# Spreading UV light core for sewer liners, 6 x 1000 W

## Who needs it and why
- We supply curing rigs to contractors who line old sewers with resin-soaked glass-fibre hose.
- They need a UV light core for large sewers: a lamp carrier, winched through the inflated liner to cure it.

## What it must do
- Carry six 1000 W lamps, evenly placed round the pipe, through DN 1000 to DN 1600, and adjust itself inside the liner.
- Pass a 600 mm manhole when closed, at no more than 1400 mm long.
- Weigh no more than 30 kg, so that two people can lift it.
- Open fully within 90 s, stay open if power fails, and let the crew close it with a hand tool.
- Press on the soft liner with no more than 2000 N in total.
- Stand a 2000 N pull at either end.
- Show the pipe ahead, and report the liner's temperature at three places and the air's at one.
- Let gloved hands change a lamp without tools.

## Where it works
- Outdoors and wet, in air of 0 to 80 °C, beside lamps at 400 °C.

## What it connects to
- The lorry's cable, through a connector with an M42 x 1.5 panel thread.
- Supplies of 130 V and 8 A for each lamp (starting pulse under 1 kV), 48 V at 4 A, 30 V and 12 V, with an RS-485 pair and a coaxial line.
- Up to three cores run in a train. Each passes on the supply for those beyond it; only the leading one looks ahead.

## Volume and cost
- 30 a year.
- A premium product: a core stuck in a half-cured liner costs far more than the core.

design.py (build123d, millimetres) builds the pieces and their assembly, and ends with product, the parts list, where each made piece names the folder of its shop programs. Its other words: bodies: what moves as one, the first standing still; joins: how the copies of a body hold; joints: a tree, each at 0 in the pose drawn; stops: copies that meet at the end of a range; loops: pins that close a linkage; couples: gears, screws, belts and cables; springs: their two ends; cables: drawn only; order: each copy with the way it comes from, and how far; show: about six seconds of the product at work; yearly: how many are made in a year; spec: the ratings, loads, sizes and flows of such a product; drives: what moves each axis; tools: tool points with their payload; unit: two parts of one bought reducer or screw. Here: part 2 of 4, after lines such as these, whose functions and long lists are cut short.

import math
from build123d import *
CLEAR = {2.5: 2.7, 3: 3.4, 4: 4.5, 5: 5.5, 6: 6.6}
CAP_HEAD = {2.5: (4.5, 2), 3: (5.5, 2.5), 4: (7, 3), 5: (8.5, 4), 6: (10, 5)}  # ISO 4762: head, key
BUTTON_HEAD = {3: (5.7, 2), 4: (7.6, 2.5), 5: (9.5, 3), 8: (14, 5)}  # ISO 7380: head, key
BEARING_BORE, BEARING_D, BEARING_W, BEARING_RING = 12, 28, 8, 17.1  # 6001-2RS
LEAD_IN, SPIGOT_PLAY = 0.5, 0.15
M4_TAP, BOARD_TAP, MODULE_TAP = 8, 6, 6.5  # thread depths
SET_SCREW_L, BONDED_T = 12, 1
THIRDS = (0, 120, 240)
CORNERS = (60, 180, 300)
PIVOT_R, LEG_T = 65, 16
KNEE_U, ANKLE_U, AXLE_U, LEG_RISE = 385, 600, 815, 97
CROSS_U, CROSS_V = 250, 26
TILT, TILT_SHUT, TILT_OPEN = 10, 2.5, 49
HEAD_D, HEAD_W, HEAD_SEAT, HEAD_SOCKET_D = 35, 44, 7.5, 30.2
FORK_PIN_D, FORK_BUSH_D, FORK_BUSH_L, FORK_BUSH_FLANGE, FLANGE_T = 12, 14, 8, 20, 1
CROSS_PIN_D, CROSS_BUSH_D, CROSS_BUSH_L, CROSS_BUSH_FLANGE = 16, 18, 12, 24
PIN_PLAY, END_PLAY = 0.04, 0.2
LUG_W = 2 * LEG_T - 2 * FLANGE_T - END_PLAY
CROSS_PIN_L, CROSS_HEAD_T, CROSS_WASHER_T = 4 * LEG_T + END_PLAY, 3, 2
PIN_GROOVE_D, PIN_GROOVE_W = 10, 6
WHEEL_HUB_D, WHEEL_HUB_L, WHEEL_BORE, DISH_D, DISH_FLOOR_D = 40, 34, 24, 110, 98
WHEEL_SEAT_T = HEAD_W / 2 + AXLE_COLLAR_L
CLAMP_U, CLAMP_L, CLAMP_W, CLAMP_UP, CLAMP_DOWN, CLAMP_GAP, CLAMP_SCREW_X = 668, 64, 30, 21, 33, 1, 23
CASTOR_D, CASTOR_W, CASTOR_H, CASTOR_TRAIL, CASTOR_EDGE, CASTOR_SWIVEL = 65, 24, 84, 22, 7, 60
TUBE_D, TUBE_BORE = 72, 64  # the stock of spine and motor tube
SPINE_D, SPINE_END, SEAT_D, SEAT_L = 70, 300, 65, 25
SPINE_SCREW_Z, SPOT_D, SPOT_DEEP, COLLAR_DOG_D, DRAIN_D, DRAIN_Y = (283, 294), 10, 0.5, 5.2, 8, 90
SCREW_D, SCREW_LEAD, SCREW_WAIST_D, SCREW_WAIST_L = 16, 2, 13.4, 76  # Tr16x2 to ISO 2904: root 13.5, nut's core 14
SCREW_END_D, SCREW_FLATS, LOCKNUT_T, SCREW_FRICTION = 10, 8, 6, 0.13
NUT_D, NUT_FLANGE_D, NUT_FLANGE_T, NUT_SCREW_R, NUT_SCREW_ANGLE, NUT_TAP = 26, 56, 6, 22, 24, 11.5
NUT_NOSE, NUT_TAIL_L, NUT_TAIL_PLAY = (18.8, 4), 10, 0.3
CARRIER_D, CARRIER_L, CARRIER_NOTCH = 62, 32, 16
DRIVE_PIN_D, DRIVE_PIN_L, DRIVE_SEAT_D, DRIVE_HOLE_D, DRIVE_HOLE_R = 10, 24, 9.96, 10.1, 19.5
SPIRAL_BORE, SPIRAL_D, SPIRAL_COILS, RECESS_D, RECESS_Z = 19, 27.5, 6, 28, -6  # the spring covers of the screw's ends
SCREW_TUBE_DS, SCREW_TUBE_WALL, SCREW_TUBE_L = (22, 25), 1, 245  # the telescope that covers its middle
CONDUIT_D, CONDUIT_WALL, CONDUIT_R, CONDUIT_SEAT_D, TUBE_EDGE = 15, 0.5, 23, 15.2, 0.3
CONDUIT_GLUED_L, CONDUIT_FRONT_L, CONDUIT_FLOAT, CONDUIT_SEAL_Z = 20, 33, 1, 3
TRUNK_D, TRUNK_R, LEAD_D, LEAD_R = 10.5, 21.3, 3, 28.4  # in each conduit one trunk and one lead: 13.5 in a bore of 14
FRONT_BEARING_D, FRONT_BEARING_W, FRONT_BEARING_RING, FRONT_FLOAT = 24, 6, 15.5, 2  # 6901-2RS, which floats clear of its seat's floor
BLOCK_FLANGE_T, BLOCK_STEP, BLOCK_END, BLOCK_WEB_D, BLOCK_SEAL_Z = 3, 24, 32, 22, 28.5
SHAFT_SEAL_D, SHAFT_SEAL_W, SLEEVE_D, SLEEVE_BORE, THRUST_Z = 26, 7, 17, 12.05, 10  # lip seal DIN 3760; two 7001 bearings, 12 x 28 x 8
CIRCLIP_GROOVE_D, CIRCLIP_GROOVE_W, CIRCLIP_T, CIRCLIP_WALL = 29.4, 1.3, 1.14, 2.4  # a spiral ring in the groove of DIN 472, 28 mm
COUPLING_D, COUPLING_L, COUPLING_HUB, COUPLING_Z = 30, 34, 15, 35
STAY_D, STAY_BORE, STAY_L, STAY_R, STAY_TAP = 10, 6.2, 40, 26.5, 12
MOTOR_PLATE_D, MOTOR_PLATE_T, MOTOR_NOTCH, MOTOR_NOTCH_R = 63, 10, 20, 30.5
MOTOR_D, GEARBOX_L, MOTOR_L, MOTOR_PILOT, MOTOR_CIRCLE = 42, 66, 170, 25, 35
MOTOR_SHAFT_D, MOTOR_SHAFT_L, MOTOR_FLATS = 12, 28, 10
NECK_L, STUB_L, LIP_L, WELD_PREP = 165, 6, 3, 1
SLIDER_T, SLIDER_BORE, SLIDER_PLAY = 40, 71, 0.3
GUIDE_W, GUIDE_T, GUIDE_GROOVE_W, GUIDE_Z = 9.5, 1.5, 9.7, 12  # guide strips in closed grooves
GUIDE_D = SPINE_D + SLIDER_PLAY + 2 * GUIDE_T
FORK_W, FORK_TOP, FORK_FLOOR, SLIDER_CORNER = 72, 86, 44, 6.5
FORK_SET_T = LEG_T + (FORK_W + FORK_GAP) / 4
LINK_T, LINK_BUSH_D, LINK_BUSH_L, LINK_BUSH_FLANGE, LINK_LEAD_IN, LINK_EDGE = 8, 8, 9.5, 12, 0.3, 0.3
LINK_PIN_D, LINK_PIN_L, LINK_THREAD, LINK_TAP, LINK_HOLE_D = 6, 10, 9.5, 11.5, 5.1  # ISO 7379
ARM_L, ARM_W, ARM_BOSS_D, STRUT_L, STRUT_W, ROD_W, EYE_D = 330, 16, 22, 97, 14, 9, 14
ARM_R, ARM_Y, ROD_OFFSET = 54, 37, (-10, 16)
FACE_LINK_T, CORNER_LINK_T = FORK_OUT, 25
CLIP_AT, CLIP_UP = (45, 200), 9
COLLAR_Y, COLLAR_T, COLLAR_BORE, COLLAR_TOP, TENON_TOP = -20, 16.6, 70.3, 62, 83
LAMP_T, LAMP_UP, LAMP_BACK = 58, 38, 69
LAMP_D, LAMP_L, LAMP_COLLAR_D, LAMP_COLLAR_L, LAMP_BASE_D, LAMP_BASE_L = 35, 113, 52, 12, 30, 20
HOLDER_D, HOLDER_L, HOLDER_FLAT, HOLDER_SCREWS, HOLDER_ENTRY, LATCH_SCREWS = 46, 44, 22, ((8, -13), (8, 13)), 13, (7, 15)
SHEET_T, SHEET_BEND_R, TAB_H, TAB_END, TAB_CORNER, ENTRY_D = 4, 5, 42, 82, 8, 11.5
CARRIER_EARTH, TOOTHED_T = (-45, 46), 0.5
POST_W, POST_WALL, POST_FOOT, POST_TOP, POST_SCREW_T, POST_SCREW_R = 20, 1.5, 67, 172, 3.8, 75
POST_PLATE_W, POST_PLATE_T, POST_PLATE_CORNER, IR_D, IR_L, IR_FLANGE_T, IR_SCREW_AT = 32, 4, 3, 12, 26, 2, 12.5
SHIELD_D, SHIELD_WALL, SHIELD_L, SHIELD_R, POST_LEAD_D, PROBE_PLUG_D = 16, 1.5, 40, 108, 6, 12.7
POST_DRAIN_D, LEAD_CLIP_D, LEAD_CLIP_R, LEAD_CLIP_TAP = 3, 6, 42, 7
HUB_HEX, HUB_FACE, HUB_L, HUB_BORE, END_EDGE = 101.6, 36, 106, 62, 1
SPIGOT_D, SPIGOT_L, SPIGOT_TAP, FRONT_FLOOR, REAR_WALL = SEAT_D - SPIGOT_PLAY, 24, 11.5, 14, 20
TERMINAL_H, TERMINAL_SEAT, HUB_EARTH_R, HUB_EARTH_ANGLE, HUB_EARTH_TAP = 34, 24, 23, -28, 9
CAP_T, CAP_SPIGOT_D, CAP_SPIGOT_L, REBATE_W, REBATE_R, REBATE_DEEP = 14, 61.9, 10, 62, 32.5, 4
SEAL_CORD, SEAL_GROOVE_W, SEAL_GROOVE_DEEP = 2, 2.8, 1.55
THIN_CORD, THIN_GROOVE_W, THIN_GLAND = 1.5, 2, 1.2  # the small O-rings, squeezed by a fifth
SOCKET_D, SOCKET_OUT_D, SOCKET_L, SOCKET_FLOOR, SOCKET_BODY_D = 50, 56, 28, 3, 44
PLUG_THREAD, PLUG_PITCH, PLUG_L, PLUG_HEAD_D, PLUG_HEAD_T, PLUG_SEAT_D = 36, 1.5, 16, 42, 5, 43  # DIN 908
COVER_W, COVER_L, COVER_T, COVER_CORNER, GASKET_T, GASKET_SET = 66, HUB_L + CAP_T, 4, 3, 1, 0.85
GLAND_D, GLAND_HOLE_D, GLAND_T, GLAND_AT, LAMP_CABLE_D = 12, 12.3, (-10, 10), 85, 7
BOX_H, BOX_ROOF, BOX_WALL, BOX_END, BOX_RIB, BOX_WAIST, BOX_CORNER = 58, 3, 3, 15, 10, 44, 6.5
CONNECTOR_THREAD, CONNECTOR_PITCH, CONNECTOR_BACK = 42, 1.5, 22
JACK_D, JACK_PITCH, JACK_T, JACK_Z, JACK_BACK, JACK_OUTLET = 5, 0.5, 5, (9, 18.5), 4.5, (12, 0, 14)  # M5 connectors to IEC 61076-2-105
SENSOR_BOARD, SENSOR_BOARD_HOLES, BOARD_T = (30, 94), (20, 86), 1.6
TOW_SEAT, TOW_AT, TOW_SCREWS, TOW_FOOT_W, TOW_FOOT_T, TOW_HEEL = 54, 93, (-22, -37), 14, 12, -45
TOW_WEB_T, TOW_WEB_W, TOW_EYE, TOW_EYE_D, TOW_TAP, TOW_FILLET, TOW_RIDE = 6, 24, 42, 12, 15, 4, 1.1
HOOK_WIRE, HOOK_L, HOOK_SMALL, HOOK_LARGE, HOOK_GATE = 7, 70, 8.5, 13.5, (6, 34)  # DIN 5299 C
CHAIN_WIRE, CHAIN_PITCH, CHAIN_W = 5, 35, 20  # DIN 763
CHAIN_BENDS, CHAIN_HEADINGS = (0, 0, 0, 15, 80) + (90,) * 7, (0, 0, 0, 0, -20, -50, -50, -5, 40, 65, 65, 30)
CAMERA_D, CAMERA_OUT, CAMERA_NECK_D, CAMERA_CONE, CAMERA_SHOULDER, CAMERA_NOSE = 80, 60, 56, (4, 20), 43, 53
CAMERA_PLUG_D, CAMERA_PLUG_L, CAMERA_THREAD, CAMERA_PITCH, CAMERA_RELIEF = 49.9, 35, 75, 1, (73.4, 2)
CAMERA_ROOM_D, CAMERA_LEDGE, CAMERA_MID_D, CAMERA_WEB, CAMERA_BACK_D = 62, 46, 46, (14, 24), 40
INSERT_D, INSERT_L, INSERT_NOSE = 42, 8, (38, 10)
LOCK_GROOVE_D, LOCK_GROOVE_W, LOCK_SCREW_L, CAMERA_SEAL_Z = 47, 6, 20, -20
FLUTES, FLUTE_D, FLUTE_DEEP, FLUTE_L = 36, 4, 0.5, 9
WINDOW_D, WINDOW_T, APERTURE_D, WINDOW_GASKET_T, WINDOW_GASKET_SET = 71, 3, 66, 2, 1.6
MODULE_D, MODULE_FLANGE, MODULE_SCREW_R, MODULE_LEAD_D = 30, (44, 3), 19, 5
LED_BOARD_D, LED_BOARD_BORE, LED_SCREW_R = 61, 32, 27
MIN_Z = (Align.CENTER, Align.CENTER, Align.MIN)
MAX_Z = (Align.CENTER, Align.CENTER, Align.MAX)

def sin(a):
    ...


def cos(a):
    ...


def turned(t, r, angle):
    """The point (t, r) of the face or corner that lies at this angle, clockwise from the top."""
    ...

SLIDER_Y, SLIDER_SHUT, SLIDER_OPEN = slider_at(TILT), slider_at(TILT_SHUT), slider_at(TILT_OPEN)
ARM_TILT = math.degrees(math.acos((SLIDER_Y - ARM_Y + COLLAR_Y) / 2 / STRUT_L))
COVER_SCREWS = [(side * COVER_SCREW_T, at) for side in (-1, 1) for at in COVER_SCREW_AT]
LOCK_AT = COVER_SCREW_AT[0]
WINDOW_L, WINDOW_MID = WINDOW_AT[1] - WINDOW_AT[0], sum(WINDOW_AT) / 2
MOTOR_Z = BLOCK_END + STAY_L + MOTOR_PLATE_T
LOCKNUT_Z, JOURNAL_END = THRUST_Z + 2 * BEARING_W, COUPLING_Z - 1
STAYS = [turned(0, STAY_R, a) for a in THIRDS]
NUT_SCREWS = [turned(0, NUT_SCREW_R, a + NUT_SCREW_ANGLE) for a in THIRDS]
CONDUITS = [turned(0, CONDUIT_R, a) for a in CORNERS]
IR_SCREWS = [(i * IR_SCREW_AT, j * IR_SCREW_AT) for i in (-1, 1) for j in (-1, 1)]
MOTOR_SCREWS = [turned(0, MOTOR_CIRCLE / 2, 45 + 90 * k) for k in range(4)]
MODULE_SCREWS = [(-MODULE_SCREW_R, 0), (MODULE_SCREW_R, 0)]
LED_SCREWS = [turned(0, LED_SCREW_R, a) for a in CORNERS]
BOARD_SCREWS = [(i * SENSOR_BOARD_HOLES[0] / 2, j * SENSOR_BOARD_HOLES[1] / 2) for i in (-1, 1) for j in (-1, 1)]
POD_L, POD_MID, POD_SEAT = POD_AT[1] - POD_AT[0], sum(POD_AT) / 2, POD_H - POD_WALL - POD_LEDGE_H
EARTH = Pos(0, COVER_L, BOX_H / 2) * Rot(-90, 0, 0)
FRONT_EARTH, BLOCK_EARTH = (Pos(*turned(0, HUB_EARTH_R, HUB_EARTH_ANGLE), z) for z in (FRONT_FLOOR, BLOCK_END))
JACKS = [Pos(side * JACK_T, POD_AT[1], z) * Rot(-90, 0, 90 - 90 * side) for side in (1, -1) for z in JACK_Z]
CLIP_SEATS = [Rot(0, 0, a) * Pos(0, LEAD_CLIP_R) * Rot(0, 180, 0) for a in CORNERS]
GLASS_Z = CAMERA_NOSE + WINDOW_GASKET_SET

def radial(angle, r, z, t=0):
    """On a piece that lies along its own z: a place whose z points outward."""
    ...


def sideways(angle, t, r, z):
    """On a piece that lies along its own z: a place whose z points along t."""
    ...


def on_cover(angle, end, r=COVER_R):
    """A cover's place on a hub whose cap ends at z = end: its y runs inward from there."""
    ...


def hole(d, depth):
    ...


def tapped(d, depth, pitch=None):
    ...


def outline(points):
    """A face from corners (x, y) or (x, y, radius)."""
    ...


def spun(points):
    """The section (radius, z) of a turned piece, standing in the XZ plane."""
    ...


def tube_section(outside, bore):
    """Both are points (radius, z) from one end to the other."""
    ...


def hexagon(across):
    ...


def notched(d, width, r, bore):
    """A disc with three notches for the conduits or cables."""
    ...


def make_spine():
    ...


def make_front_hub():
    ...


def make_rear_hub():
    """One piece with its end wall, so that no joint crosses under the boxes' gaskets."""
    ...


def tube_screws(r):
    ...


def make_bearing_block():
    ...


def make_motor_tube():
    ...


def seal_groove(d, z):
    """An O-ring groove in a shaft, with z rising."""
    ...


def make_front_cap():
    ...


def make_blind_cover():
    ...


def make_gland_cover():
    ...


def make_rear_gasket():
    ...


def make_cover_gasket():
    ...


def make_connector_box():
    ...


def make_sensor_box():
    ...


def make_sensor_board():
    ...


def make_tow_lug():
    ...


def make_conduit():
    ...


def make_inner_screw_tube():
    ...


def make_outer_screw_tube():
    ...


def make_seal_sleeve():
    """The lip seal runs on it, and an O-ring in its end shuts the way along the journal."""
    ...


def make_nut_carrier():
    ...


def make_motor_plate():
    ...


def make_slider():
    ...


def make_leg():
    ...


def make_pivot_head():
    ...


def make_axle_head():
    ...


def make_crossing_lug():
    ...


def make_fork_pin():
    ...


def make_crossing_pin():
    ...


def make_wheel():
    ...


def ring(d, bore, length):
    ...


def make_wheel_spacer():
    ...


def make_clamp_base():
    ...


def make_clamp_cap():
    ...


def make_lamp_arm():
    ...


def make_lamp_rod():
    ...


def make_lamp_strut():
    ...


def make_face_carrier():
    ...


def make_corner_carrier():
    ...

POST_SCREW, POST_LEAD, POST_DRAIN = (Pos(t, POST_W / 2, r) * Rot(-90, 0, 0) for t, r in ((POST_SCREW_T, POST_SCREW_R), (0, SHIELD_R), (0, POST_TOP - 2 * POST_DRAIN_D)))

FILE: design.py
def make_post():
    with BuildPart() as p:
        with BuildSketch(Plane.XY.offset(POST_FOOT)):
            RectangleRounded(POST_W, POST_W, POST_WALL)
            Rectangle(POST_W - 2 * POST_WALL, POST_W - 2 * POST_WALL, mode=Mode.SUBTRACT)
        extrude(amount=POST_TOP - POST_FOOT)
        with Locations(POST_SCREW):
            hole(CLEAR[4], POST_WALL)
        with Locations(POST_LEAD):
            hole(POST_LEAD_D, POST_WALL)
        with Locations(POST_DRAIN):
            hole(POST_DRAIN_D, POST_WALL)
    return p.part


def make_post_plate():
    with BuildPart() as p:
        with BuildSketch():
            RectangleRounded(POST_PLATE_W, POST_PLATE_W, POST_PLATE_CORNER)
            Circle(IR_D / 2 + 0.25, mode=Mode.SUBTRACT)
            with Locations(IR_SCREWS):
                Circle(3 / 2, mode=Mode.SUBTRACT)
        extrude(amount=POST_PLATE_T)
    return p.part


def make_probe_shield():
    return ring(SHIELD_D, SHIELD_D - 2 * SHIELD_WALL, SHIELD_L)


# Camera

def camera_outside():
    c, plug, thread = LEAD_IN, CAMERA_PLUG_D / 2, CAMERA_THREAD / 2
    relief_r, relief_z = CAMERA_RELIEF[0] / 2, CAMERA_SHOULDER + CAMERA_RELIEF[1]
    return [(plug - 1, -CAMERA_PLUG_L), (plug, 1 - CAMERA_PLUG_L), *seal_groove(CAMERA_PLUG_D, CAMERA_SEAL_Z),
            (plug, -LOCK_AT - LOCK_GROOVE_W / 2), (LOCK_GROOVE_D / 2, -LOCK_AT - LOCK_GROOVE_W / 2),
            (LOCK_GROOVE_D / 2, LOCK_GROOVE_W / 2 - LOCK_AT), (plug, LOCK_GROOVE_W / 2 - LOCK_AT), (plug, 0),
            (CAMERA_NECK_D / 2, 0), (CAMERA_NECK_D / 2, CAMERA_CONE[0]), (CAMERA_D / 2, CAMERA_CONE[1]), (CAMERA_D / 2, CAMERA_SHOULDER),
            (relief_r, CAMERA_SHOULDER), (relief_r, relief_z), (thread, relief_z), (thread, CAMERA_NOSE - c), (thread - c, CAMERA_NOSE)]


def camera_inside():
    return [(CAMERA_ROOM_D / 2, CAMERA_NOSE), (CAMERA_ROOM_D / 2, CAMERA_LEDGE), (CAMERA_MID_D / 2, CAMERA_LEDGE), (CAMERA_MID_D / 2, CAMERA_WEB[1]),
            (MODULE_D / 2, CAMERA_WEB[1]), (MODULE_D / 2, CAMERA_WEB[0]), (CAMERA_BACK_D / 2, CAMERA_WEB[0]),
            (CAMERA_BACK_D / 2, INSERT_L - CAMERA_PLUG_L), (INSERT_D / 2, INSERT_L - CAMERA_PLUG_L), (INSERT_D / 2, -CAMERA_PLUG_L)]


def make_camera_body():
    with BuildPart() as p:
        revolve(spun(camera_outside() + camera_inside()), Axis.Z)
        with Locations([(x, y, CAMERA_WEB[1]) for x, y in MODULE_SCREWS]):
            tapped(3, MODULE_TAP)
        with Locations((0, MODULE_SCREW_R, CAMERA_WEB[0] - 2)):
            Cylinder(MODULE_LEAD_D / 2, CAMERA_WEB[1] - CAMERA_WEB[0] + 2, align=MIN_Z, mode=Mode.SUBTRACT)
            Cone(0, MODULE_LEAD_D / 2, 0.3 * MODULE_LEAD_D, align=MAX_Z, mode=Mode.SUBTRACT)
        with Locations([(x, y, CAMERA_LEDGE) for x, y in LED_SCREWS]):
            tapped(2.5, BOARD_TAP)
    return p.part


def bezel_profile():
    r, lip = CAMERA_D / 2, GLASS_Z + WINDOW_T
    return [(CAMERA_THREAD / 2, CAMERA_SHOULDER), (r, CAMERA_SHOULDER), (r, CAMERA_OUT - 1.5), (r - 1.5, CAMERA_OUT), (APERTURE_D / 2 + 1, CAMERA_OUT),
            (APERTURE_D / 2, CAMERA_OUT - 1), (APERTURE_D / 2, lip), (WINDOW_D / 2 + 0.2, lip), (WINDOW_D / 2 + 0.2, CAMERA_NOSE + 2.5),
            (CAMERA_THREAD / 2 + 0.2, CAMERA_NOSE + 2.5), (CAMERA_THREAD / 2 + 0.2, CAMERA_NOSE + 0.5), (CAMERA_THREAD / 2, CAMERA_NOSE + 0.5)]


FLUTE_AXES = [(*turned(0, (CAMERA_D + FLUTE_D) / 2 - FLUTE_DEEP, 360 * k / FLUTES), CAMERA_OUT) for k in range(FLUTES)]


def make_camera_bezel():
    with BuildPart() as p:
        revolve(spun(bezel_profile()), Axis.Z)
        with Locations(FLUTE_AXES):
            hole(FLUTE_D, FLUTE_L)
    return p.part


def make_window_gasket():
    return ring(WINDOW_D, CAMERA_ROOM_D + 1, WINDOW_GASKET_T)


def make_led_ring_board():
    with BuildPart() as p:
        with BuildSketch():
            Circle(LED_BOARD_D / 2)
            Circle(LED_BOARD_BORE / 2, mode=Mode.SUBTRACT)
            with Locations(LED_SCREWS):
                Circle(CLEAR[2.5] / 2, mode=Mode.SUBTRACT)
        extrude(amount=BOARD_T)
    return p.part



def shank(d, length):
    return [(d / 2, 0), (d / 2, 0.1 * d - length), (0.4 * d, -length), (0, -length)]


def cap_screw(d, length):
    head, key = CAP_HEAD[d]
    with BuildPart() as p:
        revolve(spun([(0, d), (head / 2 - 0.1 * d, d), (head / 2, 0.9 * d), (head / 2, 0), *shank(d, length)]), Axis.Z)
        extrude(Pos(0, 0, d) * hexagon(key), amount=-0.55 * d, mode=Mode.SUBTRACT)
    return p.part


def button_screw(d, length):
    (head, key), high = BUTTON_HEAD[d], 0.55 * d
    with BuildPart() as p:
        revolve(spun([(0, high), (0.62 * key, high), (0.45 * head, 0.4 * high), (head / 2, 0.15 * high), (head / 2, 0), *shank(d, length)]), Axis.Z)
        extrude(Pos(0, 0, high) * hexagon(key), amount=-0.6 * high, mode=Mode.SUBTRACT)
    return p.part


def set_screw(d, length):
    with BuildPart() as p:
        revolve(spun([(0, 0), *shank(d, length)]), Axis.Z)
        extrude(hexagon(d / 2), amount=-d / 2, mode=Mode.SUBTRACT)
    return p.part


def make_shoulder_screw():
    top, r = LINK_PIN_L, (LINK_PIN_D - PIN_PLAY) / 2
    with BuildPart() as p:
        revolve(spun([(0, top + 4.5), (4.5, top + 4.5), (5, top + 4), (5, top), (r, top), (r, 0), *shank(5, LINK_THREAD)]), Axis.Z)
        extrude(Pos(0, 0, top + 4.5) * hexagon(3), amount=-2.5, mode=Mode.SUBTRACT)
    return p.part


def nut(d, across, high):
    with BuildPart() as p:
        extrude(hexagon(across), amount=high)
        Cylinder(d / 2, high, align=MIN_Z, mode=Mode.SUBTRACT)
    return p.part


def flanged_bush(bore, d, length, flange):
    """The flange stands on z = 0, and the bush goes down from it."""
    with BuildPart() as p:
        revolve(spun([(bore / 2, FLANGE_T), (flange / 2, FLANGE_T), (flange / 2, 0), (d / 2, 0), (d / 2, FLANGE_T - length), (bore / 2, FLANGE_T - length)]), Axis.Z)
    return p.part


def o_ring(bore, cord=SEAL_CORD):
    with BuildPart() as p:
        Torus((bore + cord) / 2, cord / 2)
    return p.part


def make_drive_pin():
    with BuildPart() as p:
        Cylinder(DRIVE_PIN_D / 2, DRIVE_PIN_L, align=MIN_Z)
        chamfer(p.edges().filter_by(GeomType.CIRCLE), 1)
        with Locations((0, 0, DRIVE_PIN_L)):
            hole(6, 10)
    return p.part


def make_guide_strip():
    with BuildPart() as p:
        add(ring(GUIDE_D, GUIDE_D - 2 * GUIDE_T, GUIDE_W))
        with Locations((0, -GUIDE_D / 2)):
            Box(3.5, 4 * GUIDE_T, 4 * GUIDE_W, mode=Mode.SUBTRACT)
    return p.part


def make_shaft_seal():
    """Its open side and lip face the wet spine."""
    r, lip, w = SHAFT_SEAL_D / 2, SLEEVE_D / 2 - 0.1, SHAFT_SEAL_W
    with BuildPart() as p:
        revolve(spun([(r, 0), (r, w), (lip + 0.6, w), (lip + 0.6, w - 2), (lip, 2.5), (lip + 0.8, 1), (lip + 2, 1), (lip + 2, w - 1.5), (r - 1.5, w - 1.5), (r - 1.5, 0)]), Axis.Z)
    return p.part


def make_thrust_outer_ring():
    """With its balls and seals, which stand back from the faces"""
    r, rim, bore, w = BEARING_D / 2, BEARING_D / 2 - 2.25, BEARING_RING / 2 + 0.3, BEARING_W
    with BuildPart() as p:
        revolve(spun([(r, 0), (r, w), (rim, w), (rim, w - 0.3), (bore, w - 0.3), (bore, 0.3), (rim, 0.3), (rim, 0)]), Axis.Z)
    return p.part


SPIRAL_L = SPINE_END + RECESS_Z - SLIDER_Y - CARRIER_L / 2 - NUT_FLANGE_T


def make_screw_cover():
    """A coiled strip that telescopes from 20 to 150 mm, from the nut's flange to its recess; its coils are drawn as steps"""
    wall, step = (SPIRAL_D - SPIRAL_BORE) / 2 / SPIRAL_COILS, SPIRAL_L / (SPIRAL_COILS + 1)
    outside = [(SPIRAL_BORE / 2 + (k + 1) * wall, z) for k in range(SPIRAL_COILS) for z in (k * step, SPIRAL_L if k == SPIRAL_COILS - 1 else (k + 1) * step)]
    bore = [(SPIRAL_BORE / 2 + k * wall, z) for k in range(SPIRAL_COILS) for z in ((k + 1) * step if k else 0, (k + 2) * step)]
    with BuildPart() as p:
        revolve(tube_section(outside, bore), Axis.Z)
    return p.part


def make_vent_plug():
    with BuildPart() as p:
        revolve(spun([(2, -8), (GLAND_D / 2, -8), (GLAND_D / 2, 4), (8, 4), (8, 8, 1.5), (0, 8), (0, 3), (2, 3)]), Axis.Z)
        extrude(hexagon(17), amount=3)
    return p.part


def make_sensor_socket():
    with BuildPart() as p:
        revolve(spun([(0, -JACK_BACK), (JACK_D / 2, -JACK_BACK), (JACK_D / 2, 6), (0, 6)]), Axis.Z)
        extrude(hexagon(6.5), amount=2)
    return p.part


def make_sensor_plug():
    """It shares its socket's coordinates."""
    reach, _, high = JACK_OUTLET
    with BuildPart() as p:
        revolve(spun([(JACK_D / 2, 2.5), (3.25, 2.5), (3.25, high + 3.5, 1), (0, high + 3.5), (0, 6), (JACK_D / 2, 6)]), Axis.Z)
        with Locations(Pos(0, 0, high) * Rot(0, 90, 0)):
            Cylinder(2.5, reach, align=MIN_Z)
    return p.part


def make_grommet():
    r, lip = POST_LEAD_D / 2, 1.5
    with BuildPart() as p:
        revolve(spun([(LEAD_D / 2, lip), (r + 1, lip, 0.7), (r + 1, 0), (r, 0), (r, -POST_WALL), (r + 1, -POST_WALL),
                      (r + 1, -POST_WALL - lip, 0.7), (LEAD_D / 2, -POST_WALL - lip)]), Axis.Z)
    return p.part


def make_circlip():
    """A spiral ring has no lugs, so the locknut turns freely inside it. Its two turns are drawn as one"""
    with BuildPart() as p:
        add(ring(CIRCLIP_GROOVE_D, CIRCLIP_GROOVE_D - 2 * CIRCLIP_WALL, CIRCLIP_T))
        with Locations((0, BEARING_D / 2)):
            Box(5, 10, 4 * CIRCLIP_T, mode=Mode.SUBTRACT)
    return p.part


def make_gland():
    with BuildPart() as p:
        revolve(spun([(3.5, -8), (6, -8), (6, 5.5), (7.5, 5.5), (7.5, 17), (6, 22), (3.5, 22)]), Axis.Z)
        extrude(hexagon(15), amount=3.5)
        extrude(Pos(0, 0, 6) * hexagon(15), amount=10)
        Cylinder(LAMP_CABLE_D / 2, 50, mode=Mode.SUBTRACT)
    return p.part


def flats(across, z, length, mode=Mode.SUBTRACT):
    with Locations((0, 0, z)), PolarLocations(across / 2, 2, start_angle=90):
        Box(across / 2, across, length, align=(Align.MIN, Align.CENTER, Align.MIN), mode=mode)


def make_lead_screw():
    """Its z is the core's y. Both 12 mm journals lie under the thread's root."""
    r, j, e, w = SCREW_D / 2, BEARING_BORE / 2, SCREW_END_D / 2, SCREW_WAIST_D / 2
    shoulder, waist, end = SPINE_END + RECESS_Z, SCREW_WAIST_L / 2, SPINE_END + COUPLING_Z + COUPLING_HUB
    front = -shoulder - FRONT_BEARING_W - 0.5
    with BuildPart() as p:
        revolve(spun([(0, front), (j - 0.5, front), (j, front + 0.5), (j, -shoulder), (w + 0.8, -shoulder), (r, 1 - shoulder),
                      (r, -waist - 2), (w, -waist), (w, waist), (r, waist + 2), (r, shoulder), (j, shoulder), (j, SPINE_END + JOURNAL_END),
                      (e, SPINE_END + JOURNAL_END, 0.8), (e, end), (0, end)]), Axis.Z)
        flats(SCREW_FLATS, SPINE_END + COUPLING_Z, COUPLING_HUB)
    return p.part


def lead_nut(tube_d):
    """Ordered with the screw: a three-lobed flange, a nose for the spring cover and a tail for the screw tube."""
    tail, flange = (tube_d - 2 * SCREW_TUBE_WALL - NUT_TAIL_PLAY) / 2, CARRIER_L / 2 + NUT_FLANGE_T
    with BuildPart() as p:
        Cylinder(NUT_D / 2 - 0.015, CARRIER_L)
        extrude(Pos(0, 0, CARRIER_L / 2) * notched(NUT_FLANGE_D, CARRIER_NOTCH, CONDUIT_R, SCREW_D), amount=NUT_FLANGE_T)
        with Locations((0, 0, flange)):
            Cylinder(NUT_NOSE[0] / 2, NUT_NOSE[1], align=MIN_Z)
        with Locations((0, 0, -CARRIER_L / 2)):
            Cylinder(tail, NUT_TAIL_L, align=MAX_Z)
        Cylinder(SCREW_D / 2, 2 * CARRIER_L, mode=Mode.SUBTRACT)
        with Locations([(x, y, flange) for x, y in NUT_SCREWS]):
            hole(CLEAR[5], NUT_FLANGE_T)
    return p.part


def make_coupling():
    """Its two clamping hubs and the disc between them are drawn as one"""
    with BuildPart() as p:
        add(ring(COUPLING_D, SCREW_END_D, COUPLING_L))
        with Locations((0, 0, COUPLING_L)):
            hole(MOTOR_SHAFT_D, COUPLING_L / 2)
        flats(SCREW_FLATS, 0, COUPLING_HUB, Mode.ADD)
        flats(MOTOR_FLATS, COUPLING_L - COUPLING_HUB, COUPLING_HUB, Mode.ADD)
    return p.part


def make_gearmotor():
    r = MOTOR_D / 2
    with BuildPart() as p:
        revolve(spun([(0, -2), (MOTOR_PILOT / 2 - 0.02, -2), (MOTOR_PILOT / 2 - 0.02, 0), (r, 0), (r, GEARBOX_L), (r - 1, GEARBOX_L), (r - 1, MOTOR_L - 13),
                      (r - 4, MOTOR_L - 13), (r - 4, MOTOR_L), (0, MOTOR_L)]), Axis.Z)
        extrude(Pos(0, 0, MOTOR_L) * hexagon(5), amount=6)  # for winding the core shut with a cordless drill; it slips at the closing limit
        with Locations((0, 0, 16.1)):
            hole(24.2, 4.2)
            hole(MOTOR_SHAFT_D + 0.1, 20)
        with Locations([Pos(x, y) * Rot(180, 0, 0) for x, y in MOTOR_SCREWS]):
            hole(4, 9)
    return p.part


def make_motor_shaft():
    with BuildPart() as p:
        with Locations((0, 0, -MOTOR_SHAFT_L)):
            Cylinder(MOTOR_SHAFT_D / 2, MOTOR_SHAFT_L + 12, align=MIN_Z)
        with Locations((0, 0, 12)):
            Cylinder(12, 4, align=MIN_Z)
        flats(MOTOR_FLATS, -MOTOR_SHAFT_L, MOTOR_SHAFT_L + COUPLING_Z + COUPLING_L - MOTOR_Z + 0.5)
    return p.part


def make_terminal_block():
    """Its body only: the clamps and their screws lie inside it"""
    with BuildPart() as p:
        extrude(hexagon(28), amount=TERMINAL_H)
        with Locations((0, 0, TERMINAL_H)):
            hole(9, TERMINAL_H - TERMINAL_SEAT)
            hole(CLEAR[4], TERMINAL_H)
        with Locations([radial(a, 14, z, t) for a in THIRDS for z in (12, 24) for t in (-4, 4)]):
            hole(4, 4)
    return p.part


def make_socket_insert():
    with BuildPart() as p:
        revolve(spun([(0, -INSERT_NOSE[1] - 0.2), (INSERT_NOSE[0] / 2 + 0.1, -INSERT_NOSE[1] - 0.2), (INSERT_NOSE[0] / 2 + 0.1, -0.2), (SOCKET_D / 2 - 0.05, -0.2),
                      (SOCKET_D / 2 - 0.05, -4), (SOCKET_BODY_D / 2 - 0.2, -4), (SOCKET_BODY_D / 2 - 0.2, -17), (0, -17)]), Axis.Z)
    return p.part


def make_plug_insert():
    with BuildPart() as p:
        Cylinder(INSERT_D / 2 - 0.05, INSERT_L, align=MIN_Z)
        Cylinder(INSERT_NOSE[0] / 2, INSERT_NOSE[1], align=MAX_Z)
    return p.part


def make_camera_module():
    with BuildPart() as p:
        front = CAMERA_NOSE - CAMERA_WEB[1] + 0.5
        revolve(spun([(0, -14), (MODULE_D / 2 - 0.05, -14), (MODULE_D / 2 - 0.05, 0), (MODULE_FLANGE[0] / 2, 0), (MODULE_FLANGE[0] / 2, MODULE_FLANGE[1]),
                      (MODULE_D / 2, MODULE_FLANGE[1]), (MODULE_D / 2, front), (12, front), (9, front - 4), (5, front - 2.5), (0, front - 2)]), Axis.Z)
        with Locations([(x, y, MODULE_FLANGE[1]) for x, y in MODULE_SCREWS]):
            hole(CLEAR[3], MODULE_FLANGE[1])
        with Locations((0, MODULE_SCREW_R + 1, MODULE_FLANGE[1])):
            hole(MODULE_LEAD_D + 2, MODULE_FLANGE[1])
    return p.part


def make_window():
    with BuildPart() as p:
        Cylinder(WINDOW_D / 2, WINDOW_T, align=MIN_Z)
    return p.part


def make_screw_plug():
    with BuildPart() as p:
        Cylinder(PLUG_HEAD_D / 2, PLUG_HEAD_T, align=MIN_Z)
        Cylinder(PLUG_THREAD / 2, PLUG_L, align=MAX_Z)
        extrude(Pos(0, 0, PLUG_HEAD_T) * hexagon(19), amount=-10.5, mode=Mode.SUBTRACT)
    return p.part


def make_connector():
    r = CONNECTOR_THREAD / 2
    with BuildPart() as p:
        revolve(spun([(0, -CONNECTOR_BACK), (r - 1, -CONNECTOR_BACK), (r - 1, -BOX_END), (r, -BOX_END), (r, 0), (27, 0), (27, 3), (24.5, 3), (24.5, 16),
                      (22, 16), (22, 2), (0, 2)]), Axis.Z)
    return p.part


def make_contact_insert():
    with BuildPart() as p:
        Cylinder(22, 6, align=MIN_Z)
        for r, count in ((18, 22), (12.5, 15), (7, 8), (0, 1)):
            with Locations((0, 0, 6)), PolarLocations(r, count):
                Box(1.5, 1.5, 4, align=MIN_Z)
    return p.part


def make_uv_lamp():
    r = LAMP_D / 2
    with BuildPart() as p:
        revolve(spun([(0, 0), (r, 0), (r, LAMP_L, 14), (0, LAMP_L), (0, LAMP_L - 1.5), (r - 1.5, LAMP_L - 1.5, 12.5), (r - 1.5, 2),
                      (4, 2), (4, 22), (9, 30, 5), (9, 80, 5), (3, 88), (3, 98), (0, 98)]), Axis.Z)
    return p.part


def make_lamp_base():
    with BuildPart() as p:
        revolve(spun([(0, -LAMP_BASE_L), (LAMP_BASE_D / 2, -LAMP_BASE_L), (LAMP_BASE_D / 2, 0), (LAMP_COLLAR_D / 2, 0), (LAMP_COLLAR_D / 2, LAMP_COLLAR_L, 1.5),
                      (LAMP_D / 2 + 3, LAMP_COLLAR_L), (LAMP_D / 2 + 3, LAMP_COLLAR_L - 3), (0, LAMP_COLLAR_L - 3)]), Axis.Z)
    return p.part


def make_lamp_holder():
    with BuildPart() as p:
        Cylinder(HOLDER_D / 2, HOLDER_L, align=MIN_Z)
        with Locations((HOLDER_FLAT, 0)):
            Box(HOLDER_D, HOLDER_D, HOLDER_L, align=(Align.MIN, Align.CENTER, Align.MIN), mode=Mode.SUBTRACT)
        with Locations((0, 0, HOLDER_L)):
            hole(LAMP_BASE_D + 0.9, LAMP_BASE_L + 0.5)
        with Locations([Pos(t, r) * Rot(180, 0, 0) for t, r in HOLDER_SCREWS]):
            hole(4, 10)
        with Locations([sideways(0, HOLDER_FLAT, 0, z) for z in LATCH_SCREWS]):
            hole(3, 6)
        with Locations((HOLDER_ENTRY, 0)):  # the cable's entry, which lines the hole in the carrier
            Cylinder(ENTRY_D / 2 - 0.5, 2 * SHEET_T, align=MAX_Z)
            hole(LAMP_CABLE_D, 2 * SHEET_T)
    return p.part


def make_lamp_latch():
    """Toggle latch, shut: its bail lies over the lamp's collar. It shares the holder's coordinates."""
    out, over = LAMP_COLLAR_D / 2 + 2, HOLDER_L + LAMP_COLLAR_L
    with BuildPart() as p:
        extrude(spun([(HOLDER_FLAT, 2), (HOLDER_FLAT + 1.5, 2), (HOLDER_FLAT + 1.5, 20), (out + 6, 22), (out + 4, 42), (HOLDER_FLAT, 42)]), amount=6, both=True)
        for y in (-7, 7):
            extrude(Pos(0, y, 0) * spun([(out, 30), (out + 2, 30), (out + 2, over + 2, 2.5), (out - 7, over + 2), (out - 7, over), (out, over, 0.5)]), amount=1, both=True)
        with Locations((out - 6, 0, over + 1)):
            Box(2, 16, 2)
        with Locations([sideways(0, HOLDER_FLAT + 1.5, 0, z) for z in LATCH_SCREWS]):
            hole(CLEAR[3], 1.5)
    return p.part


def cable_clip(d):
    r = d / 2
    with BuildPart() as p:
        with BuildSketch(Plane.YZ):
            with Locations((CLIP_UP, r + 1)):
                Circle(r + 1)
            with Locations((-4, 0)):
                Rectangle(CLIP_UP + 4, 1, align=Align.MIN)
            with Locations((CLIP_UP, r + 1)):
                Circle(r, mode=Mode.SUBTRACT)
        extrude(amount=4, both=True)
        with Locations((0, 0, 1)):
            hole(CLEAR[3], 1)
    return p.part


def make_infrared_sensor():
    with BuildPart() as p:
        with BuildSketch():
            RectangleRounded(POST_PLATE_W, POST_PLATE_W, POST_PLATE_CORNER)
            with Locations(IR_SCREWS):
                Circle(CLEAR[3] / 2, mode=Mode.SUBTRACT)
        extrude(amount=IR_FLANGE_T)
        Cylinder(IR_D / 2, IR_L, align=MAX_Z)
        Cone(3, 4, IR_FLANGE_T, align=MIN_Z, mode=Mode.SUBTRACT)
    return p.part


def make_air_probe():
    with BuildPart() as p:
        revolve(spun([(0, -2), (8, -2), (8, 0), (PROBE_PLUG_D / 2, 0), (PROBE_PLUG_D / 2, 12), (1.5, 12), (1.5, 32), (0, 32)]), Axis.Z)
    return p.part


def make_castor_stem():
    with BuildPart() as p:
        revolve(spun([(0, 15), (5, 15), (5, 0), (17, 0), (20, -4), (20, -7), (6, -7), (6, -13.2), (10, -13.2), (10, -15), (0, -15)]), Axis.Z)
    return p.part


CASTOR_AXLE = Pos(0, CASTOR_TRAIL, CASTOR_D / 2 - CASTOR_H) * Rot(0, 90, 0)


def make_castor_fork():
    axle, inner = CASTOR_D / 2 - CASTOR_H, CASTOR_W / 2 + 2
    with BuildPart() as p:
        with Locations((0, 0, -7.1)):
            Cylinder(21, 6, align=MAX_Z)
        side = outline([(-13, -12), (13, -12), (CASTOR_TRAIL + 12, axle - 8, 6), (CASTOR_TRAIL - 8, axle - 10, 6)])
        for x in (inner, -inner - 2):
            extrude(Plane.YZ.offset(x) * side, amount=2)
        with Locations(CASTOR_AXLE):
            Cylinder(4, 2 * inner + 8)
        hole(12.1, 14)
    return p.part


def make_castor_wheel():
    r, w = CASTOR_D / 2, CASTOR_W / 2
    half = [(4.05, w + 1.8), (9, w + 1.8), (10, w - 5), (r - 12, w - 5), (r - 9, w), (r, w, CASTOR_EDGE)]
    with BuildPart() as p:
        revolve(spun(half + [(q[0], -q[1], *q[2:]) for q in reversed(half)]), Axis.Z)
    return p.part


HOOK_SPAN = HOOK_L - HOOK_WIRE - HOOK_SMALL - HOOK_LARGE
HOOK_LEAN = math.degrees(math.asin((HOOK_LARGE - HOOK_SMALL) / HOOK_SPAN))
HOOK_SIDE = Plane((HOOK_SMALL * cos(HOOK_LEAN), HOOK_SMALL * (sin(HOOK_LEAN) - 1)), x_dir=(cos(HOOK_LEAN), sin(HOOK_LEAN)), z_dir=(sin(HOOK_LEAN), -cos(HOOK_LEAN))).location


def make_snap_hook():
    """Its narrow end's wire lies at the origin, and it hangs toward -y."""
    top, nose, heel, low = ((HOOK_SIDE * Pos(0, 0, z)).position for z in (0, *HOOK_GATE, HOOK_SPAN * cos(HOOK_LEAN)))
    with BuildPart() as p:
        with BuildLine() as path:
            Line(nose, top)
            ThreePointArc(top, (0, 0), (-top.X, top.Y))
            Line((-top.X, top.Y), (-low.X, low.Y))
            ThreePointArc((-low.X, low.Y), (0, HOOK_WIRE - HOOK_L), low)
            Line(low, heel)
        with BuildSketch(Plane(path.wire() @ 0, z_dir=path.wire() % 0)):
            Circle(HOOK_WIRE / 2)
        sweep(path=path.wire())
    return p.part


def make_hook_gate():
    with BuildPart() as p:
        Cylinder(HOOK_WIRE / 2 + 0.3, HOOK_GATE[1] - HOOK_GATE[0], align=MIN_Z)
    return p.part


def make_chain():
    """It hangs from the origin, and its last links lie on the floor."""
    r, place = (CHAIN_W - CHAIN_WIRE) / 2, Pos(0, 0, 0.3 - CHAIN_WIRE / 2)
    with BuildPart() as one:
        with BuildSketch(Plane.XZ, mode=Mode.PRIVATE) as s:
            SlotOverall(CHAIN_PITCH + CHAIN_WIRE - 0.6, 2 * r, rotation=90)
        path = s.sketch.wire()
        with BuildSketch(Plane(path @ 0, z_dir=path % 0)):
            Circle(CHAIN_WIRE / 2)
        sweep(path=path)
    with BuildPart() as p:
        for k, (bend, heading) in enumerate(zip(CHAIN_BENDS, CHAIN_HEADINGS)):
            half = Rot(0, 0, heading) * Rot(0, -bend, 0) * Pos(0, 0, -CHAIN_PITCH / 2)
            add(place * half * Rot(0, 0, 90 * k) * one.part)
            place = Pos(place.position + 2 * half.position)
    return p.part


# Where everything stands

FLIP, OVER, TO_T = Rot(0, 0, 180), Rot(180, 0, 0), Rot(0, 90, 0)
LEG_ON_FACE = Pos(LEG_T, -SLIDER_Y, PIVOT_R) * Rot(TILT, 0, 0)
CLAMP_ON_LEG = Pos(-LEG_T, CLAMP_U, LEG_RISE)


def axis_of(place, local=(0, 0, 1)):
    return (place * Pos(local)).position - place.position


def castor_drop():
    """How far the castors' treads lie under the core's axis."""
    wheel = Rot(0, 120, 0) * LEG_ON_FACE * CLAMP_ON_LEG * Rot(0, -120, 0) * Pos(0, 0, -CLAMP_DOWN) * Rot(0, 0, CASTOR_SWIVEL) * CASTOR_AXLE
    lean = abs(axis_of(wheel).Z)
    return (CASTOR_D / 2 - CASTOR_EDGE) * math.sqrt(1 - lean ** 2) + (CASTOR_W / 2 - CASTOR_EDGE) * lean + CASTOR_EDGE - wheel.position.Z


CORE = Pos(0, 0, castor_drop())
FRONT, REAR = CORE * Rot(90, 0, 0), CORE * FLIP * Rot(90, 0, 0)
FRONT_HUB, BLOCK = FRONT * Pos(0, 0, SPINE_END), REAR * Pos(0, 0, SPINE_END)
REAR_HUB, CAP = BLOCK * Pos(0, 0, NECK_L), FRONT_HUB * Pos(0, 0, HUB_L)
FRONT_COVERS, REAR_COVERS = ([hub * on_cover(a, COVER_L) for a in THIRDS] for hub in (FRONT_HUB, REAR_HUB))

CONNECTOR_BOX, BLIND_COVER, SENSOR_BOX = REAR_COVERS
CONNECTOR = CONNECTOR_BOX * Pos(0, 0, BOX_H / 2) * Rot(90, 0, 0)
BOARD = SENSOR_BOX * Pos(0, POD_MID, POD_SEAT) * Rot(0, 180, 0)
GLANDS = [cover * Pos(t, GLAND_AT, COVER_T) for cover in FRONT_COVERS for t in GLAND_T]
VENT_PLUG = BLIND_COVER * Pos(0, WINDOW_MID, COVER_T)
SENSOR_JACKS = [SENSOR_BOX * jack for jack in JACKS]
LEAD_CLIPS = [REAR_HUB * seat for seat in CLIP_SEATS]
CAMERA = CAP * Pos(0, 0, CAP_T)
MOTOR = BLOCK * Pos(0, 0, MOTOR_Z)
SLIDERS = [end * Pos(0, 0, SLIDER_Y) for end in (FRONT, REAR)]
STAR, COLLAR = SLIDERS[0] * Pos(0, 0, -SLIDER_T / 2), FRONT * Pos(0, 0, -COLLAR_Y)
NUT_FACES = [slider * Pos(0, 0, CARRIER_L / 2 + NUT_FLANGE_T) for slider in SLIDERS]
SCREW_TUBES = [slider * Pos(0, 0, -CARRIER_L / 2) * OVER for slider in SLIDERS]
FRONT_BEARING = FRONT_HUB * Pos(0, 0, RECESS_Z)
THRUST_BEARINGS = [BLOCK * Pos(0, 0, THRUST_Z + z) for z in (0, BEARING_W)]
TUBE_SCREWS = [BLOCK * place for place in tube_screws(TUBE_D / 2 - SPOT_DEEP)]
TOW_LUGS = [hub * radial(180, TOW_SEAT, TOW_AT) * Plane(x_dir=(0, -1, 0), z_dir=(-1, 0, 0), origin=(0, 0, 0)).location for hub in (FRONT_HUB, REAR_HUB)]
HOOK = TOW_LUGS[0] * Pos(0, TOW_EYE + (TOW_EYE_D - HOOK_WIRE) / 2 - TOW_RIDE) * Rot(0, 90, 180)
CHAIN = Pos((TOW_LUGS[1] * Pos(0, TOW_EYE + (TOW_EYE_D - CHAIN_WIRE) / 2 - TOW_RIDE)).position)

# Legs 1 to 3 are hinged on the front slider and end at the rear; legs 4 to 6 the other way round.
FACES = [CORE * Rot(0, a, 0) for a in THIRDS]
LEGS = [face * end * LEG_ON_FACE for end in (Pos(), FLIP) for face in FACES]
PIVOTS = [leg * TO_T for leg in LEGS]
FORK_PINS = [face * end * Pos(LEG_T, -SLIDER_Y, PIVOT_R) * TO_T for end in (Pos(), FLIP) for face in FACES]
LUGS = [leg * Plane((0, CROSS_U, CROSS_V), x_dir=(0, 1, 0), z_dir=(1, 0, 0)).location for leg in LEGS]
AXLES = [leg * Pos(-LEG_T, AXLE_U, LEG_RISE) * TO_T * FLIP for leg in LEGS]
WHEELS = [axle * side * Pos(0, 0, WHEEL_SEAT_T) for axle in AXLES for side in (Pos(), OVER)]
CROSS_PINS = [lug * Pos(0, 0, CROSS_PIN_L / 2 - LEG_T) * OVER for lug in LUGS[:3]]
CASTOR_LEGS = {1: -120, 2: 120, 4: 120, 5: -120}
CLAMPS = [LEGS[i] * CLAMP_ON_LEG * Rot(0, roll, 0) for i, roll in CASTOR_LEGS.items()]
STEMS = [clamp * Pos(0, 0, -CLAMP_DOWN) for clamp in CLAMPS]
CASTORS = [stem * Rot(0, 0, -math.copysign(CASTOR_SWIVEL, roll)) for stem, roll in zip(STEMS, CASTOR_LEGS.values())]

# Lamps 1 to 3 stand beside the scissors, lamps 4 to 6 beside the posts.
STATIONS = [CORE * Rot(0, a, 0) for a in THIRDS + CORNERS]
LINK_TS = [FACE_LINK_T] * 3 + [CORNER_LINK_T] * 3
FLAT = Plane((0, 0, 0), x_dir=(0, 1, 0), z_dir=(1, 0, 0)).location
ARM_FEET = [s * Pos(t, ARM_Y - SLIDER_Y, ARM_R) * FLAT for s, t in zip(STATIONS, LINK_TS)]
ARMS = [foot * Pos(0, 0, FLANGE_T) * Rot(0, 0, ARM_TILT) for foot in ARM_FEET]
RODS = [foot * Pos(*ROD_OFFSET, FLANGE_T) * Rot(0, 0, ARM_TILT) for foot in ARM_FEET]
STRUTS = [s * Pos(t - LINK_T, COLLAR_Y, ARM_R) * FLAT * Rot(0, 0, 180 - ARM_TILT) for s, t in zip(STATIONS, LINK_TS)]
CARRIERS = [foot * Pos(ARM_L * cos(ARM_TILT), ARM_L * sin(ARM_TILT)) for foot in ARM_FEET]
HOLDERS = [c * Plane((-LAMP_BACK, LAMP_UP, LAMP_T - t), x_dir=(0, 0, 1), z_dir=(-1, 0, 0)).location for c, t in zip(CARRIERS, LINK_TS)]
# The six pivots of each lamp: arm's foot, rod's foot, strut's foot, strut's tip, arm's tip, rod's tip.
EYES = [link_place * Pos(x, 0, -FLANGE_T) for arm, rod, strut in zip(ARMS, RODS, STRUTS)
        for link_place, x in ((arm, 0), (rod, 0), (strut, 0), (arm, STRUT_L), (arm, ARM_L), (rod, ARM_L))]
EARTHS = [(carrier * Pos(*CARRIER_EARTH), SHEET_T) for carrier in CARRIERS] + [(CONNECTOR_BOX * EARTH * Pos(0, 0, -BOX_WALL) * OVER, BOX_WALL + BONDED_T)]
HUB_EARTHS = [FRONT_HUB * FRONT_EARTH, BLOCK * BLOCK_EARTH]
CLIPS = [arm * Pos(x, 0, LINK_T) for arm in ARMS for x in CLIP_AT]
POSTS = [s * Pos(0, COLLAR_Y, 0) for s in STATIONS[3:]]
SHIELDS = [post * Pos(-(POST_W + SHIELD_D) / 2, POST_W / 2, SHIELD_R) * Rot(90, 0, 0) for post in POSTS]
INFRAREDS = [post * Pos(0, 0, POST_TOP + POST_PLATE_T) for post in POSTS]
BEARINGS = [wheel * Pos(0, 0, z) for wheel in WHEELS for z in (0, WHEEL_HUB_L - BEARING_W)]

if __name__ == "__main__":
    inner_ring, outer_ring = ring(BEARING_RING, BEARING_BORE, BEARING_W), ring(BEARING_D, BEARING_RING + 0.6, BEARING_W)
    leg, pivot_head, axle_head, lug, wheel, spacer = make_leg(), make_pivot_head(), make_axle_head(), make_crossing_lug(), make_wheel(), make_wheel_spacer()
    slider, nut_carrier, conduit, screw_cover, thrust_ring = make_slider(), make_nut_carrier(), make_conduit(), make_screw_cover(), make_thrust_outer_ring()
    gland_cover, gasket, rear_gasket, tow_lug, gland = make_gland_cover(), make_cover_gasket(), make_rear_gasket(), make_tow_lug(), make_gland()
    fork_pin, cross_pin, drive_pin, shoulder_screw = make_fork_pin(), make_crossing_pin(), make_drive_pin(), make_shoulder_screw()
    clamp_base, clamp_cap, stem, castor_fork, castor_wheel = make_clamp_base(), make_clamp_cap(), make_castor_stem(), make_castor_fork(), make_castor_wheel()
    arm, rod, strut, face_carrier, corner_carrier = make_lamp_arm(), make_lamp_rod(), make_lamp_strut(), make_face_carrier(), make_corner_carrier()
    lamp, lamp_base, holder, latch, clip = make_uv_lamp(), make_lamp_base(), make_lamp_holder(), make_lamp_latch(), cable_clip(LAMP_CABLE_D)
    post, post_plate, shield, infrared, grommet = make_post(), make_post_plate(), make_probe_shield(), make_infrared_sensor(), make_grommet()
    sensor_socket, sensor_plug, lead_clip = make_sensor_socket(), make_sensor_plug(), cable_clip(LEAD_CLIP_D)
    guide_strip, stay, conduit_seal = make_guide_strip(), ring(STAY_D, STAY_BORE, STAY_L), o_ring(CONDUIT_D, THIN_CORD)
    fork_bush = flanged_bush(FORK_PIN_D + PIN_PLAY, FORK_BUSH_D, FORK_BUSH_L, FORK_BUSH_FLANGE)
    cross_bush = flanged_bush(CROSS_PIN_D + PIN_PLAY, CROSS_BUSH_D, CROSS_BUSH_L, CROSS_BUSH_FLANGE)
    link_bush = flanged_bush(LINK_PIN_D + PIN_PLAY, LINK_BUSH_D, LINK_BUSH_L, LINK_BUSH_FLANGE)
    m3x6, m4x8, m4x10, m4x12, m4x16 = (button_screw(*size) for size in ((3, 6), (4, 8), (4, 10), (4, 12), (4, 16)))
    m5x10, m5x12, m5x16, lock_screw, m8x16 = (button_screw(*size) for size in ((5, 10), (5, 12), (5, 16), (5, LOCK_SCREW_L), (8, 16)))
    m25x6, m3x8, m4x30, m4x65, m6x25, m6x60 = (cap_screw(*size) for size in ((2.5, 6), (3, 8), (4, 30), (4, 65), (6, 25), (6, 60)))
    grub, m5_nut, gland_nut, washer, wide_washer = set_screw(5, SET_SCREW_L), nut(5, 8, 4.7), nut(12, 15, 3), ring(16, 8.4, 1.6), ring(24, 8.4, CROSS_WASHER_T)
    toothed_washer, m4_nut = ring(8, 4.3, TOOTHED_T), nut(4, 7, 3.2)
    assembly = Compound(children=[
        FRONT * make_spine(),  # Spine-1
        FRONT_HUB * make_front_hub(),  # Front hub-1
        BLOCK * make_bearing_block(),  # Bearing block-1
        BLOCK * Pos(0, 0, BLOCK_SEAL_Z) * o_ring(62, THIN_CORD),  # Block O-ring-1
        BLOCK * make_motor_tube(),  # Motor tube-1
        *[place * m5x12 for place in TUBE_SCREWS],  # Motor tube screw, thread lock
        REAR_HUB * make_rear_hub(),  # Rear hub-1
        CAP * make_front_cap(),  # Front cap-1
        CAP * Pos(0, 0, -CAP_SPIGOT_L / 2) * o_ring(58),  # Cap O-ring-1
        REAR_HUB * Pos(0, 0, COVER_L - PLUG_HEAD_T) * make_screw_plug(),  # Access plug-1
        *[cover * Pos(0, 0, -(GASKET_SET + GASKET_T) / 2) * gasket for cover in FRONT_COVERS],  # Cover gasket
        *[cover * Pos(0, 0, -(GASKET_SET + GASKET_T) / 2) * rear_gasket for cover in REAR_COVERS],  # Rear gasket
        *[cover * gland_cover for cover in FRONT_COVERS],  # Gland cover
        BLIND_COVER * make_blind_cover(),  # Blind cover-1
        VENT_PLUG * make_vent_plug(),  # Vent plug-1
        CONNECTOR_BOX * make_connector_box(),  # Connector box-1
        CONNECTOR * make_connector(),  # Cable connector-1
        CONNECTOR * Pos(0, 0, 2) * make_contact_insert(),  # Connector contacts-1
        *[place * Pos(0, 0, -wall) * OVER * m4x10 for place, wall in EARTHS],  # Earth stud
        CONNECTOR_BOX * EARTH * ring(7, 4.5, BONDED_T),  # Earth stud seal-1
        *[place * toothed_washer for place in [place for place, wall in EARTHS] + HUB_EARTHS],  # Earth toothed washer
        *[place * Pos(0, 0, TOOTHED_T) * m4x8 for place in HUB_EARTHS],  # Hub earth screw
        *[place * Pos(0, 0, TOOTHED_T) * m4_nut for place, wall in EARTHS],  # Earth nut
        SENSOR_BOX * make_sensor_box(),  # Sensor box-1
        BOARD * make_sensor_board(),  # Sensor board-1
        *[BOARD * Pos(x, y, BOARD_T) * m3x6 for x, y in BOARD_SCREWS],  # Board screw
        *[place * sensor_socket for place in SENSOR_JACKS],  # Sensor socket
        *[place * sensor_plug for place in SENSOR_JACKS],  # Sensor plug
        *[cover * Pos(t, at, COVER_T) * m4x12 for cover in FRONT_COVERS + REAR_COVERS[1:] for t, at in COVER_SCREWS],  # Cover screw, thread lock
        *[CONNECTOR_BOX * Pos(t, at, BOX_H) * m4x65 for t, at in COVER_SCREWS],  # Box screw, thread lock
        *[place * gland for place in GLANDS],  # Cable gland
        *[place * Pos(0, 0, -COVER_T) * OVER * gland_nut for place in GLANDS + [VENT_PLUG]],  # Gland nut
        FRONT_HUB * Pos(0, 0, FRONT_FLOOR) * make_terminal_block(),  # Lamp terminal block-1
        FRONT_HUB * Pos(0, 0, FRONT_FLOOR + TERMINAL_SEAT) * m4x30,  # Terminal screw-1
        *[end * radial(a, SPINE_D / 2 - SPOT_DEEP, z) * m5x12 for end in (FRONT, REAR) for a in THIRDS for z in SPINE_SCREW_Z],  # Spine screw, thread lock
        *[place * tow_lug for place in TOW_LUGS],  # Tow lug
        *[place * Pos(x, TOW_FOOT_T) * Rot(-90, 0, 0) * m6x25 for place in TOW_LUGS for x in TOW_SCREWS],  # Tow screw, thread lock
        HOOK * make_snap_hook(),  # Snap hook-1
        HOOK * HOOK_SIDE * Pos(0, 0, HOOK_GATE[0]) * make_hook_gate(),  # Snap hook gate-1
        CHAIN * make_chain(),  # Coupling chain-1

        CAMERA * make_camera_body(),  # Camera body-1
        CAMERA * make_camera_bezel(),  # Camera bezel-1
        CAMERA * Pos(0, 0, GLASS_Z) * make_window(),  # Camera window-1
        CAMERA * Pos(0, 0, CAMERA_NOSE + (WINDOW_GASKET_SET - WINDOW_GASKET_T) / 2) * make_window_gasket(),  # Window gasket-1
        CAMERA * Pos(0, 0, CAMERA_LEDGE) * make_led_ring_board(),  # LED ring board-1
        *[CAMERA * Pos(x, y, CAMERA_LEDGE + BOARD_T) * m25x6 for x, y in LED_SCREWS],  # Ring board screw
        CAMERA * Pos(0, 0, CAMERA_WEB[1]) * make_camera_module(),  # Camera module-1
        *[CAMERA * Pos(x, y, CAMERA_WEB[1] + MODULE_FLANGE[1]) * m3x8 for x, y in MODULE_SCREWS],  # Module screw
        CAMERA * Pos(0, 0, CAMERA_SEAL_Z) * o_ring(46),  # Camera O-ring-1
        CAMERA * Pos(0, 0, -CAMERA_PLUG_L) * make_plug_insert(),  # Camera plug-1
        CAMERA * Pos(0, 0, -CAMERA_PLUG_L) * make_socket_insert(),  # Front socket-1
        *[CAMERA * radial(a, LOCK_GROOVE_D / 2 + LOCK_SCREW_L, -LOCK_AT) * lock_screw for a in THIRDS],  # Camera lock screw

        REAR * make_lead_screw(),  # Lead screw-1
        SLIDERS[0] * lead_nut(SCREW_TUBE_DS[0]),  # Right-hand nut-1
        SLIDERS[1] * lead_nut(SCREW_TUBE_DS[1]),  # Left-hand nut-1
        *[place * nut_carrier for place in SLIDERS],  # Nut carrier
        *[place * Pos(x, y) * m5x16 for place in NUT_FACES for x, y in NUT_SCREWS],  # Nut screw, thread lock
        *[place * screw_cover for place in NUT_FACES],  # Screw cover spring
        SCREW_TUBES[0] * make_inner_screw_tube(),  # Inner screw tube-1
        SCREW_TUBES[1] * make_outer_screw_tube(),  # Outer screw tube-1
        FRONT_BEARING * ring(FRONT_BEARING_RING, BEARING_BORE, FRONT_BEARING_W),  # Front bearing inner ring-1
        FRONT_BEARING * ring(FRONT_BEARING_D, FRONT_BEARING_RING + 0.6, FRONT_BEARING_W),  # Front bearing outer ring-1
        BLOCK * Pos(0, 0, RECESS_Z) * make_shaft_seal(),  # Shaft seal-1
        BLOCK * make_seal_sleeve(),  # Seal sleeve-1
        BLOCK * Pos(0, 0, THRUST_Z - THIN_GROOVE_W / 2) * o_ring(BEARING_BORE, THIN_CORD),  # Sleeve O-ring-1
        *[place * inner_ring for place in THRUST_BEARINGS],  # Thrust bearing inner ring
        *[place * thrust_ring for place in THRUST_BEARINGS],  # Thrust bearing outer ring
        BLOCK * Pos(0, 0, LOCKNUT_Z) * nut(BEARING_BORE, 18, LOCKNUT_T),  # Bearing locknut, thread lock-1
        BLOCK * Pos(0, 0, LOCKNUT_Z) * make_circlip(),  # Circlip-1
        BLOCK * Pos(0, 0, COUPLING_Z) * make_coupling(),  # Shaft coupling-1
        MOTOR * make_gearmotor(),  # Gearmotor-1
        MOTOR * make_motor_shaft(),  # Gearmotor shaft-1
        MOTOR * Pos(0, 0, -MOTOR_PLATE_T / 2) * make_motor_plate(),  # Motor plate-1
        *[MOTOR * Pos(x, y, -MOTOR_PLATE_T) * OVER * m4x16 for x, y in MOTOR_SCREWS],  # Motor screw, thread lock
        *[BLOCK * Pos(x, y, BLOCK_END) * stay for x, y in STAYS],  # Motor spacer
        *[MOTOR * Pos(x, y) * m6x60 for x, y in STAYS],  # Motor plate screw, thread lock
        *[FRONT * Pos(x, y) * conduit for x, y in CONDUITS],  # Conduit
        *[FRONT_HUB * Pos(x, y, CONDUIT_SEAL_Z) * conduit_seal for x, y in CONDUITS],  # Conduit O-ring
        *[place * slider for place in SLIDERS],  # Slider
        *[place * Pos(0, 0, z - GUIDE_W / 2) * guide_strip for place in SLIDERS for z in (-GUIDE_Z, GUIDE_Z)],  # Guide strip
        *[place * radial(a, FORK_FLOOR - DRIVE_PIN_L, 0) * drive_pin for place in SLIDERS for a in THIRDS],  # Drive pin

        *[place * leg for place in LEGS],  # Leg
        *[place * pivot_head for place in PIVOTS],  # Pivot head
        *[place * axle_head for place in AXLES],  # Axle head
        *[place * lug for place in LUGS],  # Crossing lug
        *[place * side * Pos(0, 0, HEAD_W / 2) * fork_bush for place in PIVOTS for side in (Pos(), OVER)],  # Pivot bush
        *[place * side * Pos(0, 0, LUG_W / 2) * cross_bush for place in LUGS for side in (Pos(), OVER)],  # Crossing bush
        *[place * fork_pin for place in FORK_PINS],  # Fork pin
        *[place * Pos(0, -PIN_GROOVE_D / 2 - SET_SCREW_L, FORK_SET_T - LEG_T) * Rot(90, 0, 0) * grub for place in FORK_PINS],  # Fork set screw, thread lock
        *[place * cross_pin for place in CROSS_PINS],  # Crossing pin
